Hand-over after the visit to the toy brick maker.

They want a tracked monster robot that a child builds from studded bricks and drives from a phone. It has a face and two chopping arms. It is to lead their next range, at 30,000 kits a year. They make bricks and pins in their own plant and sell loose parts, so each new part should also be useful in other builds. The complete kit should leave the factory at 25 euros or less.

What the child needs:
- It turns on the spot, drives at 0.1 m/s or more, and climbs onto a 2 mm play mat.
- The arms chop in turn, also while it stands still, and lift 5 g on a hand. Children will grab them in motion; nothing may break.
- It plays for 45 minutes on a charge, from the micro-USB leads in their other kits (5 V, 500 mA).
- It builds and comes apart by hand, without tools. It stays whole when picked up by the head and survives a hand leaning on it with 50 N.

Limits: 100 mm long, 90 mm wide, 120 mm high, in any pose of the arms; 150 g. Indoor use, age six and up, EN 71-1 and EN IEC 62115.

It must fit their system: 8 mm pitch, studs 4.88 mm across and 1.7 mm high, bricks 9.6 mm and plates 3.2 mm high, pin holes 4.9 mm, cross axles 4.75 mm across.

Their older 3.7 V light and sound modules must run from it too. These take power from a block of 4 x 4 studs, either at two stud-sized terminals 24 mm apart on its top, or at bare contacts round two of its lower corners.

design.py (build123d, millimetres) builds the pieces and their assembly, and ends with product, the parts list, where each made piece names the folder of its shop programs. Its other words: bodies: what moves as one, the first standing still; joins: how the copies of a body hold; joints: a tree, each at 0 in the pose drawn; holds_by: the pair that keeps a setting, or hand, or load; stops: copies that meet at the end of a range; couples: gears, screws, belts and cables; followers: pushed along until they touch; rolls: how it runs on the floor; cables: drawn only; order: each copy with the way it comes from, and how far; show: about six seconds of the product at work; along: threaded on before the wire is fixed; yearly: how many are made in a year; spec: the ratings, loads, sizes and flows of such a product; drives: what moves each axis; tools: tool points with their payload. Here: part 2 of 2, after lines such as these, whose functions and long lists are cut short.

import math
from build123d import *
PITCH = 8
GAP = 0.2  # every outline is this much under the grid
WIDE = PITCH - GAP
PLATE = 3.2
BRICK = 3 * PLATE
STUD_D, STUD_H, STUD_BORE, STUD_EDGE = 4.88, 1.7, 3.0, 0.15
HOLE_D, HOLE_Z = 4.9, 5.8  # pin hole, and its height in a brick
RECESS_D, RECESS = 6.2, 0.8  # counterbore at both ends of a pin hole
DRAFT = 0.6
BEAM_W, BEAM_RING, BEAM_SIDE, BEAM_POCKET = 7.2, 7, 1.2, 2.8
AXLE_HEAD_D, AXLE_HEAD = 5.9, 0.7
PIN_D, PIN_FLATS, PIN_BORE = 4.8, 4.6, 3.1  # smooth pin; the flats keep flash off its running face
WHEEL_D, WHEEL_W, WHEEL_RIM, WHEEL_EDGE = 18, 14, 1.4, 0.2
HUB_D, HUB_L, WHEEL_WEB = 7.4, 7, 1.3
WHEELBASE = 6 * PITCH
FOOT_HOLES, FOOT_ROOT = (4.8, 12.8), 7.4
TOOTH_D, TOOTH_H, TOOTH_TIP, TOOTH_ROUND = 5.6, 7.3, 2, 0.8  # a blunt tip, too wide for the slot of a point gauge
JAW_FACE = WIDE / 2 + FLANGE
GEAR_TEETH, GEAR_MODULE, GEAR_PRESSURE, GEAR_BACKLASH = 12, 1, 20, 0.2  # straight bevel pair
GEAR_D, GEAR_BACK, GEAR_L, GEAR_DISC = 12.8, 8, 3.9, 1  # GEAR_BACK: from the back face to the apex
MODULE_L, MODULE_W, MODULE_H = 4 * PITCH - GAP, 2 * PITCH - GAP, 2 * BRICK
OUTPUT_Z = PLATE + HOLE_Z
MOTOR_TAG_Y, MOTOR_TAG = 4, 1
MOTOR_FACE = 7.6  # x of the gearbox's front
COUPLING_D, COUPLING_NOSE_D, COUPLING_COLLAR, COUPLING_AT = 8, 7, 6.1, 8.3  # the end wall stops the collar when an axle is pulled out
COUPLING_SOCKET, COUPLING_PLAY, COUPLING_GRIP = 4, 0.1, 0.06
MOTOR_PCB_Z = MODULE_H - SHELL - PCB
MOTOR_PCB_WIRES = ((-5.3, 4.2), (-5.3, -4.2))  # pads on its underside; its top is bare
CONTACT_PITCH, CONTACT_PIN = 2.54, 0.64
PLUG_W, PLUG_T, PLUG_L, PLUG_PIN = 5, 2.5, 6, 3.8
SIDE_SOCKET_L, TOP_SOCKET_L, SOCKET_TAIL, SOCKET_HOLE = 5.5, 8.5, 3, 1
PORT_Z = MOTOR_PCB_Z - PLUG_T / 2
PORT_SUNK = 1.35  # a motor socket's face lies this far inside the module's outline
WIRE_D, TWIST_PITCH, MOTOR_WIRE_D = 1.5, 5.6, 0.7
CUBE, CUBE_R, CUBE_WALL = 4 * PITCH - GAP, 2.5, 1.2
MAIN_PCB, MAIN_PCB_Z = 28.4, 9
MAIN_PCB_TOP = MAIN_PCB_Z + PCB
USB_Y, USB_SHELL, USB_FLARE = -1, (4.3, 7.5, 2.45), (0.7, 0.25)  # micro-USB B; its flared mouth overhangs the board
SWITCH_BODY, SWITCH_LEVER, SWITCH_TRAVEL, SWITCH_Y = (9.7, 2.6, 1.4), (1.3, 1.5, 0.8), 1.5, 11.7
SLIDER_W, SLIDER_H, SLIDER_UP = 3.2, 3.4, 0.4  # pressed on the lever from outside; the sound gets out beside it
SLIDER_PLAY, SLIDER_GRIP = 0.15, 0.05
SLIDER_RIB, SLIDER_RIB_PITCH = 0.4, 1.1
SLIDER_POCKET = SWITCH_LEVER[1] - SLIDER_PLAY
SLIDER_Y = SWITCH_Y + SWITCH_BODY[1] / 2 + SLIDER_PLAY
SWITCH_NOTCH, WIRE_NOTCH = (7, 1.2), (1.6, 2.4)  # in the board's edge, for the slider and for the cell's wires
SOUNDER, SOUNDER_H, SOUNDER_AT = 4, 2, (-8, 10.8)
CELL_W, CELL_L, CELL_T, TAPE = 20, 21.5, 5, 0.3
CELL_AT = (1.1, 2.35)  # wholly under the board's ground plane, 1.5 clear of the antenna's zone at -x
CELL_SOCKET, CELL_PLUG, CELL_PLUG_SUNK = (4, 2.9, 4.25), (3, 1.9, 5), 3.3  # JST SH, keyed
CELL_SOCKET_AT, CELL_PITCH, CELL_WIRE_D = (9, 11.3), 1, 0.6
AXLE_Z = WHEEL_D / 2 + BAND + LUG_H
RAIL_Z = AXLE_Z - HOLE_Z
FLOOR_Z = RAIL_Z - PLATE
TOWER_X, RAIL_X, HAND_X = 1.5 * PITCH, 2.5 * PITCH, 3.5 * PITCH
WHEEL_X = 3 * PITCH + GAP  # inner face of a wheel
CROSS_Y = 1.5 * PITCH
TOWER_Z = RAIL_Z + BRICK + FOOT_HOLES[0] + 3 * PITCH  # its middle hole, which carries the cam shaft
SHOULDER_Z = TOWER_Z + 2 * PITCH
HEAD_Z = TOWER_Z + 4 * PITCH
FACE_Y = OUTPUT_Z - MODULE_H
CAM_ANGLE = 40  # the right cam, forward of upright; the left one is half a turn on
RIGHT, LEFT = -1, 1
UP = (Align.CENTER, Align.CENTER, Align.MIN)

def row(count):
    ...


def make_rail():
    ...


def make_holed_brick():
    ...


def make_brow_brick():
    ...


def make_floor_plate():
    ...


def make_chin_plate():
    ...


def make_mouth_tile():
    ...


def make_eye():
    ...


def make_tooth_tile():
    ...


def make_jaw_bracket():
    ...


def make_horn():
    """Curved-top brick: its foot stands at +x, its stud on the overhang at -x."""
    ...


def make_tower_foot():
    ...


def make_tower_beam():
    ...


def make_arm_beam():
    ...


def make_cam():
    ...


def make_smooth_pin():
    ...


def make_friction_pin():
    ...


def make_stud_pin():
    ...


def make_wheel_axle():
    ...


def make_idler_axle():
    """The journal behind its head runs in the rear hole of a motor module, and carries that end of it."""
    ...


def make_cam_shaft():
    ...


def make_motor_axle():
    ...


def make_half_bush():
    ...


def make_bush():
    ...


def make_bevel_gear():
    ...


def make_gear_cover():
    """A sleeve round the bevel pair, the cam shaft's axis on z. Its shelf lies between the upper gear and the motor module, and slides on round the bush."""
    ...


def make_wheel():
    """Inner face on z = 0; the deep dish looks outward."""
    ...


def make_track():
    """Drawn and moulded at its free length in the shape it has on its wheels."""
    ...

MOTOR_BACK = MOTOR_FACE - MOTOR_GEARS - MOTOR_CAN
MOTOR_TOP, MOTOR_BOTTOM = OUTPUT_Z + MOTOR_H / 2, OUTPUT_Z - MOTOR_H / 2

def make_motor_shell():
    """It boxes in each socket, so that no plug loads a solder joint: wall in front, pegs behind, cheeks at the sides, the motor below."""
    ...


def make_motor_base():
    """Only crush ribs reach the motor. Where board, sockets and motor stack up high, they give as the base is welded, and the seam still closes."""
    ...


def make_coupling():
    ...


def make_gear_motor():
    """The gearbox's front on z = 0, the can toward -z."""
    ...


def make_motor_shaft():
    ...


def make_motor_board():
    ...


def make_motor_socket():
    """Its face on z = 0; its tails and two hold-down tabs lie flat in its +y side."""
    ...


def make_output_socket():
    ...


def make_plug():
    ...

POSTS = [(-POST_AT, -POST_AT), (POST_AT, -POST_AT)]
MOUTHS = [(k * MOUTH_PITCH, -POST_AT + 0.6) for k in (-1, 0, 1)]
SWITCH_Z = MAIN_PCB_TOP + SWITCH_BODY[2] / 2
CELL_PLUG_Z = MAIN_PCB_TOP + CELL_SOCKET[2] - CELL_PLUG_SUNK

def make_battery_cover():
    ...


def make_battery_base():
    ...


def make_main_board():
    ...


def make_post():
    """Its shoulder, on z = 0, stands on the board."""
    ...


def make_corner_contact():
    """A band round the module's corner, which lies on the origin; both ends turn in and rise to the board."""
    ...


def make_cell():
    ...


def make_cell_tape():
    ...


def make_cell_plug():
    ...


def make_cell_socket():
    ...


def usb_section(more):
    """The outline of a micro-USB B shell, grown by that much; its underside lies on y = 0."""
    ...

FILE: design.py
def make_charge_port():
    """The board's edge lies on x = 0."""
    (deep, _, high), (lip, flare), sheet = USB_SHELL, USB_FLARE, 0.3
    with BuildPart() as port:
        for inset, back, mode in ((0, -deep, Mode.ADD), (sheet, 1 - deep, Mode.SUBTRACT)):
            for x, more in ((back, 0), (0, 0), (lip, flare)):
                with BuildSketch(Plane.YZ.offset(x)):
                    add(usb_section(more - inset))
            loft(ruled=True, mode=mode)
        with Locations((1 - deep, 0, high - 0.9)):
            Box(2.8, 5, 0.6, align=(Align.MIN, Align.CENTER, Align.CENTER))  # tongue with the contacts
    return port.part


def make_sounder():
    with BuildPart() as sounder:
        Box(SOUNDER, SOUNDER, SOUNDER_H, align=UP)
        with Locations((0, 0, SOUNDER_H)):
            Hole(0.4, 0.5)
    return sounder.part


def make_switch_body():
    long, deep, high = SWITCH_BODY
    with BuildPart() as body:
        Box(long, deep, high, align=UP)
        with Locations((0, deep / 2, high / 2)):
            Box(SWITCH_LEVER[0] + 2 * SWITCH_TRAVEL, deep, SWITCH_LEVER[2] + 0.1, mode=Mode.SUBTRACT)
    return body.part


def make_switch_lever():
    long, out, high = SWITCH_LEVER
    with BuildPart() as lever:
        with Locations((0, 0.05, SWITCH_BODY[2] / 2)):
            Box(long, SWITCH_BODY[1] / 2 + out - 0.05, high, align=(Align.CENTER, Align.MIN, Align.CENTER))
    return lever.part


def make_switch_slider():
    """A cap on the switch's lever, which lies along z; three ribs across its face give the fingertip a hold."""
    face = 2 * PITCH - SLIDER_Y - SLIDER_RIB
    with BuildPart() as slider:
        with BuildSketch():
            with Locations((0, SLIDER_UP)):
                RectangleRounded(SLIDER_W, SLIDER_H, 0.3)
        extrude(amount=face, taper=DRAFT)
        with BuildSketch(Plane.XZ.offset(-SLIDER_UP)):
            with Locations((0, face)), GridLocations(SLIDER_RIB_PITCH, 0, 3, 1):
                Trapezoid(2 * SLIDER_RIB, SLIDER_RIB, 60, align=(Align.CENTER, Align.MIN))
        extrude(amount=SLIDER_H / 2 - 0.5, both=True)
        Box(SWITCH_LEVER[0] - SLIDER_GRIP, SWITCH_LEVER[2] - SLIDER_GRIP, SLIDER_POCKET, align=UP, mode=Mode.SUBTRACT)
        chamfer(slider.faces().sort_by(Axis.Z)[0].inner_wires()[0].edges(), 0.2)
    return slider.part


# ---------------------------------------------------------------- where things stand
def frame(origin, x_dir, z_dir):
    return Plane(origin, x_dir, z_dir).location


def about_x(y, z, angle):
    return Pos(0, y, z) * Rot(angle, 0, 0)


def outward(side):
    """Turns a piece's +z toward that side of the robot."""
    return Rot(0, side * 90, 0)


def lengthwise(side):
    """Turns a piece's +x toward that side of the robot."""
    return Rot(0, 0, 0 if side > 0 else 180)


def arm_angle(cam_angle):
    """The arm's angle forward of plumb when it lies on the cam's nose or, lower down, on its hub."""
    y, z = PITCH * math.sin(math.radians(cam_angle)), SHOULDER_Z - TOWER_Z - PITCH * math.cos(math.radians(cam_angle))
    on_nose = math.degrees(math.atan2(y, z) + math.asin(BEAM_W / math.hypot(y, z)))
    return max(on_nose, math.degrees(math.asin(BEAM_W / (SHOULDER_Z - TOWER_Z))))


SIDES = (RIGHT, LEFT)
CAM_ANGLES = {RIGHT: CAM_ANGLE, LEFT: CAM_ANGLE + 180}
ARM_ANGLES = {side: arm_angle(CAM_ANGLES[side]) for side in SIDES}
ARM_LOW = arm_angle(180)  # on the cam's hub; the cam lifts it to 72 degrees
ARM_HIGH = 180 - 2 * math.degrees(math.asin((BEAM_W + STUD_D) / (8 * PITCH)))  # raised by hand until its stud meets the tower's top
HAND_REST = BRICK - HOLE_Z + STUD_H  # from the elbow's axis to the studs' tops, which lie on the rest pin
HAND_SAG = (HOLE_D - PIN_D) / 2  # the rest pin's play; with all pins cocked the hand hangs 9 degrees lower, and its claws still clear the lugs by 0.8
HAND_ANGLE = math.degrees(math.asin((HAND_REST + PIN_FLATS / 2 - HAND_SAG) / PITCH))
HAND_LIFT = 180 - math.degrees(math.asin((HAND_REST + PIN_D / 2) / PITCH)) - HAND_ANGLE

SHOULDERS = {side: about_x(0, SHOULDER_Z, -ARM_ANGLES[side]) for side in SIDES}  # the arm hangs along -z
ELBOWS = {side: SHOULDERS[side] * about_x(0, -3 * PITCH, -HAND_ANGLE) for side in SIDES}  # the hand points along -z
HANDS = {side: ELBOWS[side] * frame((side * HAND_X, -HOLE_Z, -PITCH), (0, 0, -1), (0, 1, 0)) for side in SIDES}
CAMS = {side: about_x(0, TOWER_Z, CAM_ANGLES[side]) for side in SIDES}
UPRIGHT = frame((0, 0, 0), (0, 0, 1), (1, 0, 0))  # a beam stands along z, its holes along x
ARM_MOTOR_ANGLE = 180 / GEAR_TEETH + CAM_ANGLE  # a gap of its gear faces a tooth of the other

DRIVEN_Y = {RIGHT: WHEELBASE / 2, LEFT: -WHEELBASE / 2}
WHEELS = [(side, way * DRIVEN_Y[side]) for way in (1, -1) for side in SIDES]  # two driven wheels, then two idlers
MODULES = [*(Pos(0, DRIVEN_Y[side], FLOOR_Z) * lengthwise(side) for side in SIDES), frame((0, OUTPUT_Z, HEAD_Z), (0, 0, -1), (0, -1, 0))]
OUTPUTS = [module * frame((MOTOR_FACE, 0, OUTPUT_Z), (0, 1, 0), (1, 0, 0)) for module in MODULES]
ROTORS = [output * Rot(0, 0, angle) for output, angle in zip(OUTPUTS, (0, 0, ARM_MOTOR_ANGLE))]
MOTOR_PORTS = [frame((0, side * (MODULE_W / 2 - PORT_SUNK), PORT_Z), (-side, 0, 0), (0, side, 0)) for side in (1, -1)]
MOTOR_PORTS.append(frame((PORT_SUNK - MODULE_L / 2, 0, PORT_Z), (0, -1, 0), (-1, 0, 0)))
BATTERY = Pos(0, DRIVEN_Y[RIGHT], FLOOR_Z + MODULE_H)
BATTERY_PORTS = [BATTERY * Pos(x, y, MAIN_PCB_TOP + TOP_SOCKET_L) * Rot(0, 0, 90) for x, y in MOUTHS]
PLUGS = [MODULES[0] * MOTOR_PORTS[0], MODULES[1] * MOTOR_PORTS[0], MODULES[2] * MOTOR_PORTS[2], *BATTERY_PORTS]
FACE = frame((0, FACE_Y, HEAD_Z), (1, 0, 0), (0, -1, 0))  # on the arm motor's studs: y up, z forward
BROW = FACE * Pos(0, 1.5 * PITCH, 0)
JAW = FACE * Pos(0, -1.5 * PITCH, PLATE)
AXLE_HEAD_X = WHEEL_X + HUB_L + PITCH / 2 - GAP / 2 + AXLE_HEAD  # outer end of a driven axle

if __name__ == "__main__":
    rail, holed, wheel, track = make_rail(), make_holed_brick(), make_wheel(), make_track()
    wheel_axle, idler_axle, half_bush, gear = make_wheel_axle(), make_idler_axle(), make_half_bush(), make_bevel_gear()
    foot, tower_beam, arm_beam, cam = make_tower_foot(), make_tower_beam(), make_arm_beam(), make_cam()
    smooth_pin, friction_pin, stud_pin = make_smooth_pin(), make_friction_pin(), make_stud_pin()
    tooth_tile, mouth_tile, eye, horn = make_tooth_tile(), make_mouth_tile(), make_eye(), make_horn()
    shell, motor_base, coupling, motor_board = make_motor_shell(), make_motor_base(), make_coupling(), make_motor_board()
    gear_motor, motor_shaft, motor_socket = make_gear_motor(), make_motor_shaft(), make_motor_socket()
    output_socket, plug, post, contact = make_output_socket(), make_plug(), make_post(), make_corner_contact()
    assembly = Compound(children=[
        Pos(0, 0, FLOOR_Z) * make_floor_plate(),  # Floor plate-1
        *[Pos(side * RAIL_X, 0, RAIL_Z) * Rot(0, 0, 90) * rail for side in SIDES],  # Rail
        *[Pos(0, -side * CROSS_Y, RAIL_Z) * holed for side in SIDES],  # Holed brick
        *[HANDS[side] * holed for side in SIDES],  # Holed brick
        *[Pos(side * WHEEL_X, y, AXLE_Z) * outward(side) * wheel for side, y in WHEELS],  # Wheel
        *[Pos(side * AXLE_HEAD_X, y, AXLE_Z) * lengthwise(-side) * wheel_axle for side, y in WHEELS[:2]],  # Wheel axle
        *[Pos(side * (RAIL_X - WIDE / 2 + RECESS - AXLE_HEAD - 0.05), y, AXLE_Z) * lengthwise(side) * idler_axle for side, y in WHEELS[2:]],  # Idler axle
        *[Pos(side * (WHEEL_X + HUB_L), y, AXLE_Z) * outward(side) * half_bush for side, y in WHEELS],  # Half bush
        CAMS[RIGHT] * Pos(GAP / 2 - PITCH, 0, 0) * outward(LEFT) * half_bush,  # Half bush-5
        *[frame((side * (WHEEL_X + WHEEL_W / 2), 0, AXLE_Z), (0, 1, 0), (1, 0, 0)) * track for side in SIDES],  # Track
        *[Pos(side * RAIL_X, 0, RAIL_Z + BRICK) * Rot(0, 0, 90) * foot for side in SIDES],  # Tower foot
        *[Pos(side * TOWER_X, 0, TOWER_Z) * UPRIGHT * tower_beam for side in SIDES],  # Tower beam
        *[Pos(side * 2 * PITCH, 0, RAIL_Z + BRICK + z) * friction_pin for side in SIDES for z in FOOT_HOLES],  # Friction pin
        *[Pos(x, -side * (CROSS_Y + PITCH / 2 + GAP / 4), AXLE_Z) * Rot(0, 0, side * 90) * stud_pin for side in SIDES for x in (-PITCH, PITCH)],  # Stud pin
        *[Pos(side * (PITCH + GAP / 4), 0, z) * lengthwise(side) * Rot(side * 50, 0, 0) * stud_pin for side in SIDES for z in (HEAD_Z - PITCH, HEAD_Z)],  # Stud pin
        *[SHOULDERS[side] * Pos(side * (2 * PITCH + GAP / 4), 0, -2 * PITCH) * lengthwise(side) * stud_pin for side in SIDES],  # Stud pin
        *[Pos(side * 2 * PITCH, 0, SHOULDER_Z) * smooth_pin for side in SIDES],  # Smooth pin
        *[ELBOWS[side] * Pos(side * 3 * PITCH, 0, 0) * Rot(-50, 0, 0) * smooth_pin for side in SIDES],  # Smooth pin
        *[SHOULDERS[side] * Pos(side * 3 * PITCH, 0, -4 * PITCH) * Rot(-HAND_ANGLE, 0, 0) * smooth_pin for side in SIDES],  # Smooth pin
        *[SHOULDERS[side] * Pos(side * RAIL_X, 0, -2 * PITCH) * UPRIGHT * arm_beam for side in SIDES],  # Arm beam
        *[CAMS[side] * Pos(side * RAIL_X, 0, PITCH / 2) * UPRIGHT * cam for side in SIDES],  # Cam
        CAMS[RIGHT] * Pos(GAP / 2 - 3 * PITCH, 0, 0) * make_cam_shaft(),  # Cam shaft-1
        CAMS[RIGHT] * Pos(GEAR_BACK, 0, 0) * outward(RIGHT) * gear,  # Bevel gear-1
        ROTORS[2] * Pos(0, 0, HEAD_Z - MOTOR_FACE - TOWER_Z - GEAR_BACK) * gear,  # Bevel gear-2
        frame((0, 0, TOWER_Z), (0, 1, 0), (1, 0, 0)) * make_gear_cover(),  # Gear cover-1
        ROTORS[2] * Pos(0, 0, HEAD_Z - MOTOR_FACE - TOWER_Z - GEAR_BACK - WIDE) * make_bush(),  # Bush-1
        ROTORS[2] * Pos(0, 0, MODULE_L / 2 - MOTOR_FACE - COUPLING_SOCKET) * Rot(0, -90, 0) * make_motor_axle(),  # Motor axle-1
        *[HANDS[side] * Pos(PITCH, 0, BRICK) * tooth_tile for side in SIDES],  # Tooth tile
        JAW * Pos(0, JAW_FACE, PITCH / 2) * Rot(-90, 0, 0) * tooth_tile,  # Tooth tile-3
        JAW * make_jaw_bracket(),  # Jaw bracket-1
        JAW * Pos(0, 0, -PLATE) * make_chin_plate(),  # Chin plate-1
        *[FACE * Pos(x, 0, 0) * Rot(0, 0, 90) * mouth_tile for x in row(2)],  # Mouth tile
        BROW * make_brow_brick(),  # Brow brick-1
        *[BROW * Pos(x, 0, BRICK) * eye for x in row(2)],  # Eye
        *[BROW * frame((side * PITCH, WIDE / 2 + BRICK, HOLE_Z), (side, 0, 0), (0, -1, 0)) * horn for side in SIDES],  # Horn
        *[module * shell for module in MODULES],  # Motor shell
        *[module * motor_base for module in MODULES],  # Motor base
        *[output * gear_motor for output in OUTPUTS],  # Gear motor
        *[rotor * motor_shaft for rotor in ROTORS],  # Motor shaft
        *[rotor * Pos(0, 0, COUPLING_AT - MOTOR_FACE) * coupling for rotor in ROTORS],  # Coupling
        *[module * Pos(0, 0, MOTOR_PCB_Z) * motor_board for module in MODULES],  # Motor board
        *[module * port * motor_socket for module in MODULES for port in MOTOR_PORTS],  # Motor socket
        BATTERY * make_battery_base(),  # Battery base-1
        BATTERY * make_battery_cover(),  # Battery cover-1
        BATTERY * Pos(0, 0, MAIN_PCB_Z) * make_main_board(),  # Main board-1
        BATTERY * Pos(*CELL_AT, PLATE) * make_cell_tape(),  # Cell tape-1
        BATTERY * Pos(*CELL_AT, PLATE + TAPE) * make_cell(),  # Cell-1
        BATTERY * Pos(*CELL_SOCKET_AT, MAIN_PCB_TOP) * make_cell_socket(),  # Cell socket-1
        BATTERY * Pos(*CELL_SOCKET_AT, CELL_PLUG_Z) * make_cell_plug(),  # Cell plug-1
        BATTERY * Pos(MAIN_PCB / 2, USB_Y, MAIN_PCB_TOP) * make_charge_port(),  # Charge port-1
        *[BATTERY * Pos(x, y, MAIN_PCB_TOP) * post for x, y in POSTS],  # Post
        *[BATTERY * Rot(0, 0, turn) * Pos(-CUBE / 2, -CUBE / 2, PLATE + 0.05) * contact for turn in (0, 90)],  # Corner contact
        BATTERY * Pos(*SOUNDER_AT, MAIN_PCB_TOP) * make_sounder(),  # Sounder-1
        BATTERY * Pos(0, SWITCH_Y, MAIN_PCB_TOP) * make_switch_body(),  # Switch body-1
        BATTERY * Pos(0, SWITCH_Y, MAIN_PCB_TOP) * make_switch_lever(),  # Switch lever-1
        BATTERY * frame((0, SLIDER_Y, SWITCH_Z), (-1, 0, 0), (0, 1, 0)) * make_switch_slider(),  # Switch slider-1
        *[port * output_socket for port in BATTERY_PORTS],  # Output socket
        *[port * plug for port in PLUGS],  # Plug
    ])

LIME, BLACK, YELLOW, WHITE = "#a4c614 plastic", "#1b2024 plastic", "#f8d208 plastic", "#f6f4ef plastic"
GREY, DARK_GREY, RED, BLUE = "#b2b6bc plastic", "#565e66 plastic", "#d0201a plastic", "#0b78d6 plastic"


def made(name, material, finish, **more):
    return {name: {"folder": name.lower().replace(" ", "_"), "material": material, "finish": finish, **more}}


MOTOR = "micro metal gear motor N10, 50:1, 3.7 V, 155 rpm, 0.25 A stalled, 3 mm D shaft ordered 3.4 long"
SWITCH = "slide switch SP3T, side lever, surface mount, 0.3 A"
POM = "acetal (POM)"


def copies(name, *numbers):
    return [f"{name}-{n}" for n in numbers]


def joined(kind, one, *others):
    return [[one, other, kind] for other in others]


def point(place, *at):
    return [round(v, 3) for v in (place * Pos(*at)).position]


def way(place, *direction):
    return [round(v, 5) for v in (place * Pos(*direction)).position - place.position]


def put(what, direction=None, travel=20):
    what = [what] if isinstance(what, str) else what
    return {"put": what, "from": direction, "travel": travel} if direction else {"put": what}


def group(name, *steps):
    return {"group": name, "steps": list(steps)}


def hinge(name, on, moves, at, axis=(1, 0, 0), **more):
    return {"name": name, "type": "hinge", "on": on, "moves": moves, "at": list(at), "axis": list(axis), **more}


def lead(start, end, via, finishes, first=(0, 0, 1), twisted=False):
    """The two cores of a lead from one plug to another, side by side or twisted."""
    route = Spline(Vector(point(start, 0, 0, PLUG_L)), *via, Vector(point(end, 0, 0, PLUG_L)), tangents=(Vector(way(start, *first)), Vector(way(end, 0, 0, -1))),
                   tangent_scalars=(1, 1))
    turns = round(route.length / TWIST_PITCH) if twisted else 0
    count = 4 * turns or round(route.length / 5)
    across = [Vector(way(start, 1, 0, 0))]
    for k in range(1, count + 1):
        along = route % (k / count)
        across.append((across[-1] - along * across[-1].dot(along)).normalized())
    left = (across[-1].get_signed_angle(Vector(way(end, 1, 0, 0)), route % 1) + 90) % 180 - 90
    cores = []
    for side, finish in zip((1, -1), finishes):
        spots = [route @ (k / count) + across[k].rotate(Axis((0, 0, 0), route % (k / count)), (360 * turns + left) * k / count) * side
                 * (CONTACT_PITCH if k in (0, count) else WIRE_D) / 2 for k in range(count + 1)]
        ways = [route % 0, *((b - a).normalized() for a, b in zip(spots, spots[2:])), route % 1]
        cores.append({"d": WIRE_D, "finish": finish, "through": [["frame", [round(v, 2) for v in p], [round(v, 3) for v in d]] for p, d in zip(spots, ways)]})
    return cores


def motor_wires(module):
    """Red and black, from pads under the module's board, past the rear socket and down behind the can to the motor's tags."""
    behind = MOTOR_BACK - 0.65
    return [{"d": MOTOR_WIRE_D, "finish": finish, "through": [["frame", point(module, *p), way(module, *d)] for p, d in (
        ((x, y, MOTOR_PCB_Z - MOTOR_WIRE_D / 2), (-1, 0, 0)), ((x - 5.5, y * 1.25, MOTOR_TOP + 1.2), (-0.8, 0, -0.6)),
        ((behind, y * 1.3, MOTOR_TOP - 2.5), (0, 0, -1)), ((behind, math.copysign(MOTOR_TAG_Y + 0.55, y), OUTPUT_Z - 0.8), (0, 0, -1)))]}
        for (x, y), finish in zip(MOTOR_PCB_WIRES, ("black pvc", "red pvc"))]


def cell_wires():
    """Red and black, from the cell's protection board up through the main board's notch, and over into the plug."""
    (x, y), riser, top = CELL_SOCKET_AT, MAIN_PCB / 2 - WIRE_NOTCH[0] / 2, CELL_PLUG_Z + CELL_PLUG[2]
    return [{"d": CELL_WIRE_D, "finish": finish, "through": [["frame", point(BATTERY, *p), d] for p, d in (
        ((CELL_AT[0] + CELL_W / 2, y + apart, PLATE + TAPE + CELL_T / 2), TO_LEFT), ((riser, y + apart, MAIN_PCB_Z - 1), ABOVE), ((riser, y + apart, top), ABOVE),
        (((riser + x + apart) / 2, y + apart, top + 1.9), TO_RIGHT), ((x + apart, y, top), BELOW))]}
        for apart, finish in ((CELL_PITCH / 2, "red pvc"), (-CELL_PITCH / 2, "black pvc"))]


def module_steps(n):
    above, below, out = way(MODULES[n - 1], 0, 0, 1), way(MODULES[n - 1], 0, 0, -1), way(MODULES[n - 1], 1, 0, 0)
    return [
        group(f"board {n}", put(f"Motor board-{n}"), put(copies("Motor socket", 3 * n - 2, 3 * n - 1, 3 * n), below, 5)),
        group(f"motor {n}", put([f"Gear motor-{n}", f"Motor shaft-{n}"]), put(f"Coupling-{n}", out, 6), put(f"@board {n}", above, 5)),  # wired here, with pads and tags in the open
        group(f"module {n}", put(f"Motor shell-{n}"), put(f"@motor {n}", below), put(f"Motor base-{n}", below, 10)),
    ]


def arm_steps(n, side):
    out, back = [side, 0, 0], [-side, 0, 0]
    return [
        group(f"hand {n}", put(f"Holed brick-{n + 2}"), put(f"Tooth tile-{n}", way(HANDS[side], 0, 0, 1), 5)),
        group(f"arm {n}", put(f"Arm beam-{n}"), put(f"Stud pin-{n + 8}", back, 10), put(copies("Smooth pin", n + 2, n + 4), out, 10),
              {**put(f"@hand {n}", out, 10), "turn": {"at": point(ELBOWS[side], 0, 0, 0), "axis": TO_RIGHT, "angle": 15}}),  # held clear of the rest pin's barbs
        put(f"Smooth pin-{n}", out, 10), put(f"@arm {n}", out, 12),
    ]


NAMES = {RIGHT: "right", LEFT: "left"}
TO_RIGHT, TO_LEFT, FRONT, REAR, ABOVE, BELOW = [-1, 0, 0], [1, 0, 0], [0, -1, 0], [0, 1, 0], [0, 0, 1], [0, 0, -1]
RATED, STALL, SPEED = 0.008, 0.024, 155 * 6  # N m, N m, degrees a second

product = {
    "name": "Tracked brick monster robot",
    "yearly": 30000,
    "pieces": {
        **made("Floor plate", "ABS", BLACK), **made("Rail", "ABS", LIME), **made("Holed brick", "ABS", BLACK),
        **made("Wheel", "ABS", DARK_GREY), **made("Wheel axle", POM, GREY), **made("Idler axle", POM, GREY), **made("Half bush", "ABS", YELLOW),
        **made("Track", "TPE", "black rubber"), **made("Tower foot", "ABS", DARK_GREY), **made("Tower beam", "ABS", LIME),
        **made("Friction pin", POM, BLACK), **made("Stud pin", POM, GREY), **made("Smooth pin", POM, GREY),
        **made("Arm beam", "ABS", YELLOW), **made("Cam", "ABS", BLACK), **made("Cam shaft", POM, BLACK),
        **made("Bevel gear", POM, GREY), **made("Gear cover", "ABS", DARK_GREY), **made("Bush", "ABS", GREY), **made("Motor axle", POM, RED),
        **made("Tooth tile", "ABS", WHITE), **made("Jaw bracket", "ABS", BLACK), **made("Chin plate", "ABS", BLACK),
        **made("Mouth tile", "ABS", RED), **made("Brow brick", "ABS", BLACK), **made("Eye", "ABS", WHITE), **made("Horn", "ABS", BLACK),
        **made("Motor shell", "PC", "clear"), **made("Motor base", "PC", "clear"), **made("Coupling", POM, WHITE),
        **made("Motor board", "FR4", "green"), **made("Main board", "FR4", "green"),
        **made("Battery base", "ABS", "clear"),  # transparent MABS, which welds to the cover as one plastic
        **made("Battery cover", "ABS", BLUE), **made("Switch slider", POM, BLACK),
        **made("Post", "brass C360", "nickel"), **made("Corner contact", "brass C260", "nickel"),
        "Gear motor": {"bought": MOTOR, "material": "steel", "finish": "zinc steel", "grams": 8},
        "Motor shaft": {"bought": MOTOR, "material": "steel", "finish": "steel", "grams": 0.7},
        "Motor socket": {"bought": "socket 1x2, 2.54 mm pitch, side entry, surface mount with two hold-down tabs, 3 A", "material": "nylon, plated brass", "finish": "black plastic", "grams": 0.2},
        "Output socket": {"bought": "pin header, female 1x2, 2.54 mm pitch, 8.5 mm high, 3 A", "material": "nylon, plated brass", "finish": "black plastic", "grams": 0.15},
        "Plug": {"bought": "crimp plug 1x2, 2.54 mm pitch, 3 A, on a two-core lead", "material": "nylon, plated brass", "finish": "black plastic", "grams": 0.3},
        "Cell": {"bought": "lithium polymer pouch cell 502020, 3.7 V, 150 mAh, 10 C, two wires, with protection board that cuts off on over-charge, over-discharge, short circuit and, by its own thermistor, heat", "material": "foil pouch, lithium polymer", "finish": "silver foil", "grams": 4.5},
        "Cell tape": {"bought": "double-sided foam tape 20 x 10 x 0.3", "material": "foam", "finish": "white foam", "grams": 0.02},
        "Cell socket": {"bought": "header JST BM02B-SRSS-TB, 1 mm pitch, top entry, keyed, 1 A", "material": "nylon, plated brass", "finish": "white plastic", "grams": 0.06},
        "Cell plug": {"bought": "crimp plug JST SHR-02V-S, 1 mm pitch, keyed, 1 A, on the cell's wires", "material": "nylon, plated brass", "finish": "white plastic", "grams": 0.03},
        "Charge port": {"bought": "micro-USB B receptacle Molex 47346-0001, 1.8 A", "material": "stainless steel", "finish": "nickel", "grams": 0.25},
        "Sounder": {"bought": "magnetic buzzer 4 x 4 x 2, surface mount, 3 V", "material": "nylon, steel", "finish": "black plastic", "grams": 0.1},
        "Switch body": {"bought": SWITCH, "material": "zinc steel", "finish": "zinc steel", "grams": 0.12},
        "Switch lever": {"bought": SWITCH, "material": "nylon", "finish": "black plastic", "grams": 0.02},
    },
    # A smooth pin floats in both its holes, and is counted with the inner one; the tracks run round, and are counted with the frame
    "bodies": {
        "frame": ["Floor plate-1"],
        **{f"{NAMES[side]} drive wheel": [f"{name}-{n}" for name in ("Motor shaft", "Coupling", "Wheel axle", "Wheel", "Half bush")] for n, side in enumerate(SIDES, 1)},
        **{f"{NAMES[side]} idler wheel": [f"Idler axle-{n}", f"Wheel-{n + 2}", f"Half bush-{n + 2}"] for n, side in enumerate(SIDES, 1)},
        "arm motor shaft": ["Motor shaft-3", "Coupling-3", "Motor axle-1", "Bush-1", "Bevel gear-2"],
        "cam shaft": ["Cam shaft-1", "Bevel gear-1", "Half bush-5", "Cam-1", "Cam-2"],
        **{f"{NAMES[side]} arm": [f"Arm beam-{n}", f"Stud pin-{n + 8}", *copies("Smooth pin", n + 2, n + 4)] for n, side in enumerate(SIDES, 1)},
        **{f"{NAMES[side]} hand": [f"Holed brick-{n + 2}", f"Tooth tile-{n}"] for n, side in enumerate(SIDES, 1)},
        "switch lever": ["Switch lever-1", "Switch slider-1"],
    },
    # Studs and cross axles hold by friction alone, so that a child can part them
    "joins": [
        *joined("press", "Floor plate-1", "Rail-1", "Rail-2", "Holed brick-1", "Holed brick-2"),
        *[join for n in (1, 2) for join in (
            *joined("snap", f"Holed brick-{n}", *copies("Stud pin", 2 * n - 1, 2 * n)),
            *joined("press", f"Motor shell-{n}", *copies("Stud pin", 2 * n - 1, 2 * n)),
            *joined("press", f"Wheel axle-{n}", f"Coupling-{n}", f"Wheel-{n}", f"Half bush-{n}"),
            *joined("press", f"Idler axle-{n}", f"Wheel-{n + 2}", f"Half bush-{n + 2}"),
            *joined("press", f"Rail-{n}", f"Tower foot-{n}"),
            *joined("snap", f"Tower foot-{n}", *copies("Friction pin", 2 * n - 1, 2 * n)),
            *joined("snap", f"Tower beam-{n}", *copies("Friction pin", 2 * n - 1, 2 * n), *copies("Stud pin", 2 * n + 3, 2 * n + 4), f"Smooth pin-{n}"),
            *joined("snap", f"Arm beam-{n}", f"Stud pin-{n + 8}", *copies("Smooth pin", n + 2, n + 4)),
            *joined("press", f"Holed brick-{n + 2}", f"Tooth tile-{n}"),
            [f"Arm beam-{n}", f"Smooth pin-{n}", "snap"], [f"Holed brick-{n + 2}", f"Smooth pin-{n + 2}", "snap"],  # the barbs hold these on, and they turn freely
        )],
        *joined("press", "Motor shell-3", *copies("Stud pin", 5, 6, 7, 8), "Brow brick-1", "Mouth tile-1", "Mouth tile-2", "Chin plate-1"),
        *joined("press", "Motor axle-1", "Coupling-3", "Bush-1", "Bevel gear-2"),
        *joined("press", "Cam shaft-1", "Bevel gear-1", "Half bush-5", "Cam-1", "Cam-2"),
        *joined("press", "Brow brick-1", "Eye-1", "Eye-2", "Horn-1", "Horn-2"),
        *joined("press", "Jaw bracket-1", "Chin plate-1", "Tooth tile-3"),
        *[join for n in (1, 2, 3) for join in (
            *joined("weld", f"Motor shell-{n}", f"Motor base-{n}"),  # ultrasonic, with the horn on the base, 3 mm from the seam
            *joined("solder", f"Motor board-{n}", *copies("Motor socket", 3 * n - 2, 3 * n - 1, 3 * n)),
            *joined("press", f"Motor shaft-{n}", f"Coupling-{n}"),
            *joined("press", f"Output socket-{n}", f"Plug-{n + 3}"),  # every plug is held by its socket's contact springs
        )],
        ["Motor socket-1", "Plug-1", "press"], ["Motor socket-4", "Plug-2", "press"], ["Motor socket-9", "Plug-3", "press"],
        ["Cell socket-1", "Cell plug-1", "press"], ["Switch lever-1", "Switch slider-1", "press"],
        *joined("press", "Motor shell-1", "Battery base-1"),
        *joined("weld", "Battery base-1", "Battery cover-1"),  # ultrasonic, with the horn on the base, and sealed for life
        *joined("glue", "Cell tape-1", "Battery base-1", "Cell-1"),  # the tape's own adhesive
        *joined("solder", "Main board-1", *copies("Output socket", 1, 2, 3), "Post-1", "Post-2", "Corner contact-1", "Corner contact-2", "Switch body-1", "Sounder-1",
                "Cell socket-1", "Charge port-1"),
    ],
    "joints": [
        *[hinge(f"{NAMES[side]} track", "frame", f"{NAMES[side]} drive wheel", (side * RAIL_X, y, AXLE_Z)) for side, y in WHEELS[:2]],
        *[hinge(f"{NAMES[side]} idler", "frame", f"{NAMES[side]} idler wheel", (side * RAIL_X, y, AXLE_Z)) for side, y in WHEELS[2:]],
        hinge("arm motor", "frame", "arm motor shaft", (0, 0, HEAD_Z - MODULE_L / 2), ABOVE),
        hinge("cams", "frame", "cam shaft", (0, 0, TOWER_Z)),
        *[hinge(f"{NAMES[side]} shoulder", "frame", f"{NAMES[side]} arm", (side * RAIL_X, 0, SHOULDER_Z), TO_RIGHT,
                range=[round(ARM_LOW - ARM_ANGLES[side], 1), round(ARM_HIGH - ARM_ANGLES[side], 1)]) for side in SIDES],
        *[hinge(f"{NAMES[side]} elbow", f"{NAMES[side]} arm", f"{NAMES[side]} hand", point(ELBOWS[side], side * HAND_X, 0, 0), TO_RIGHT,
                range=[0, round(HAND_LIFT, 1)]) for side in SIDES],
        {"name": "switch", "type": "slide", "on": "frame", "moves": "switch lever", "at": point(BATTERY, 0, SWITCH_Y, SWITCH_Z), "axis": TO_LEFT,
         "range": [-SWITCH_TRAVEL, SWITCH_TRAVEL], "holds_by": ["Switch body-1", "Switch lever-1"]},
    ],
    "stops": [
        *[{"joint": f"{NAMES[side]} shoulder", "at": round(ARM_HIGH - ARM_ANGLES[side], 1), "between": [f"Stud pin-{n + 8}", f"Tower beam-{n}"]} for n, side in enumerate(SIDES, 1)],
        *[{"joint": f"{NAMES[side]} elbow", "at": at, "between": [f"Holed brick-{n + 2}", f"Smooth pin-{n + 4}"]} for n, side in enumerate(SIDES, 1) for at in (0, round(HAND_LIFT, 1))],
    ],
    "couples": [
        {"follows": "cams", "drive": "arm motor", "ratio": -1, "between": ["Bevel gear-1", "Bevel gear-2"]},
        *[{"follows": f"{NAMES[side]} idler", "drive": f"{NAMES[side]} track", "between": [f"Wheel-{n + 2}", f"Wheel-{n}"], "belt": f"Track-{n}"} for n, side in enumerate(SIDES, 1)],
    ],
    "followers": [{"joint": f"{NAMES[side]} shoulder", "between": [f"Arm beam-{n}", f"Cam-{n}"], "toward": -1} for n, side in enumerate(SIDES, 1)],
    "drives": [{"joint": joint, "by": [f"Gear motor-{n}", f"Motor shaft-{n}"], "rated": RATED, "peak": STALL, "speed": SPEED, "brake": False}
               for n, joint in enumerate(("right track", "left track", "arm motor"), 1)],
    "tools": [{"on": f"Tooth tile-{n}", "at": point(HANDS[side], 1.5 * PITCH, 0, BRICK + PLATE + TOOTH_H), "payload_kg": 0.005} for n, side in enumerate(SIDES, 1)],
    "rolls": {"along": FRONT, "wheels": [["right track", "Wheel-1"], ["left track", "Wheel-2"], ["right idler", "Wheel-3"], ["left idler", "Wheel-4"]], "driven_by": "right track"},

    # Rails: VBUS, micro-USB, 5 V 0.5 A, feeds only the charger (0.1 A). VBAT, the cell by its keyed plug and a resettable fuse, 3.7 V 0.75 A.
    #   VM, VBAT behind the load switch Q1, 3.7 V, 0.75 A with all three motors stalled, and an older module's draw on top. +3V0, regulator U3, 3 V 0.25 A: radio controller, drivers' logic and sounder.
    # Left track motor: driver A, orange and blue lead. Arm motor: driver B, twisted yellow and purple lead. Right track motor: driver C,
    #   orange and blue lead. Each motor stalls at 0.25 A; a driver (DRV8837C) bears 1 A, plugs and leads 3 A.
    # Posts and corner contacts: driver D, of fixed polarity and on whenever VM is, for the maker's older modules. A driver shuts itself off on a short circuit (from 1.2 A)
    #   and on heat, and can't shoot through; the fuse, which trips at the cell's 1.5 A, and the cell's protection stand behind that.
    # The slide switch is the stop: in the middle it turns Q1 off, which cuts VM. There are no brakes, encoders or sensors.
    "cables": [
        *lead(PLUGS[0], PLUGS[5], [(2, 2.5, 21.5), (4.5, 1.5, 28), (8.5, 6.5, 35.5), (13, 5, 47), (10, 8.5, 52.5), (6, 11.5, 51.5)], ("orange pvc", "blue pvc")),
        *lead(PLUGS[1], PLUGS[3], [(0, -5.5, 22), (-2.5, -1, 28.5), (-7.5, 5.6, 36.5), (-13, 6, 48), (-10, 9, 52.5), (-5.5, 12, 51)], ("orange pvc", "blue pvc")),
        *lead(PLUGS[2], PLUGS[4], [(-0.5, -1, 99), (-2.5, 8, 96.5), (-3, 14.5, 91.5), (-3, 17.5, 82), (-2.5, 18, 72), (-0.5, 14, 56)], ("yellow pvc", "#b48ad2 pvc"), first=(0, -0.7, 0.7), twisted=True),
        *[wire for module in MODULES for wire in motor_wires(module)],
        *cell_wires(),
    ],
    # The cell and each lead come with their plugs on
    "order": [
        *module_steps(1), *module_steps(2), *module_steps(3),
        group("controller", put("Main board-1"), put([*copies("Output socket", 1, 2, 3), "Post-1", "Post-2", "Sounder-1", "Cell socket-1", "Charge port-1"], ABOVE, 6), put(["Switch body-1", "Switch lever-1"], ABOVE, 5),
              put(copies("Corner contact", 1, 2), BELOW, 5)),
        group("battery", put("Battery base-1"), put("Cell tape-1", ABOVE, 10), put("Cell-1", ABOVE, 10), put("@controller", ABOVE, 10), put("Cell plug-1", ABOVE, 6),
              put("Battery cover-1", ABOVE), put("Switch slider-1", REAR, 5)),
        group("rear drive", put("Holed brick-1"), put(copies("Stud pin", 1, 2), REAR, 10), put("@module 1", REAR, 5), put("Plug-1", FRONT, 8)),
        group("front drive", put("Holed brick-2"), put(copies("Stud pin", 3, 4), FRONT, 10), put("@module 2", FRONT, 5), put("Plug-2", REAR, 8)),
        group("right rail", put("Rail-1"), put("Idler axle-1", TO_LEFT, 25), put("@front drive", TO_LEFT, 5)),
        group("left rail", put("Rail-2"), put("Idler axle-2", TO_RIGHT, 25), put("@rear drive", TO_RIGHT, 5)),
        put("Floor plate-1"), put("@right rail", ABOVE), put("@left rail", ABOVE),
        put("Wheel-3", TO_RIGHT), put("Half bush-3", TO_RIGHT, 12), put("Wheel-4", TO_LEFT), put("Half bush-4", TO_LEFT, 12),
        group("right wheel", put("Wheel axle-1"), put("Half bush-1", TO_LEFT, 25), put("Wheel-1", TO_LEFT, 28)), put("@right wheel", TO_RIGHT),
        group("left wheel", put("Wheel axle-2"), put("Half bush-2", TO_RIGHT, 25), put("Wheel-2", TO_RIGHT, 28)), put("@left wheel", TO_LEFT),
        put("Track-1", TO_RIGHT), put("Track-2", TO_LEFT),  # each is stretched over the rims, not slid on
        group("arm drive", put("@module 3"), put("Motor axle-1", BELOW, 6), put("Bush-1", BELOW, 14), put("Bevel gear-2", BELOW, 6)),
        group("left post", put("Tower beam-2"), put(copies("Stud pin", 7, 8), TO_RIGHT, 10)),
        group("tower", put("Tower beam-1"), put(copies("Stud pin", 5, 6), TO_LEFT, 10), put("Cam shaft-1", TO_RIGHT, 42), put("Half bush-5", TO_LEFT, 34),
              put("@arm drive", TO_LEFT, 34), put("Gear cover-1", TO_LEFT, 34), put("Bevel gear-1", TO_LEFT, 22), put("@left post", TO_LEFT), put("Cam-1", TO_RIGHT, 10), put("Cam-2", TO_LEFT, 10),
              put(copies("Friction pin", 1, 2), TO_RIGHT, 10), put(copies("Friction pin", 3, 4), TO_LEFT, 10), put("Tower foot-1", TO_RIGHT, 10), put("Tower foot-2", TO_LEFT, 10)),
        put("@tower", ABOVE),
        *arm_steps(1, RIGHT), *arm_steps(2, LEFT),
        put("Mouth tile-1", FRONT, 5), put("Mouth tile-2", FRONT, 5), put("Chin plate-1", FRONT, 5),
        group("jaw", put("Jaw bracket-1"), put("Tooth tile-3", ABOVE, 5)), put("@jaw", FRONT, 10),
        group("brow", put("Brow brick-1"), put("Eye-1", FRONT, 5), put("Eye-2", FRONT, 5), put("Horn-1", ABOVE, 6), put("Horn-2", ABOVE, 6)), put("@brow", FRONT, 10),
        {"put": ["@battery"], "path": [[0, 0, 3], [0, 30, 0]]},
        put("Plug-3", ABOVE, 8), put(copies("Plug", 4, 5, 6), ABOVE, 8),
    ],
    "show": [
        {"move": {"switch": SWITCH_TRAVEL}, "seconds": 0.4},
        {"move": {"right track": 540, "left track": 540, "arm motor": 720}, "seconds": 3, "steady": True},
        {"move": {"right track": 180, "left track": 180, "arm motor": 1440}, "seconds": 2.6, "steady": True},
    ],
    "spec": {"grams": 130, "volts": 3.7, "run_hours": 0.75},
}
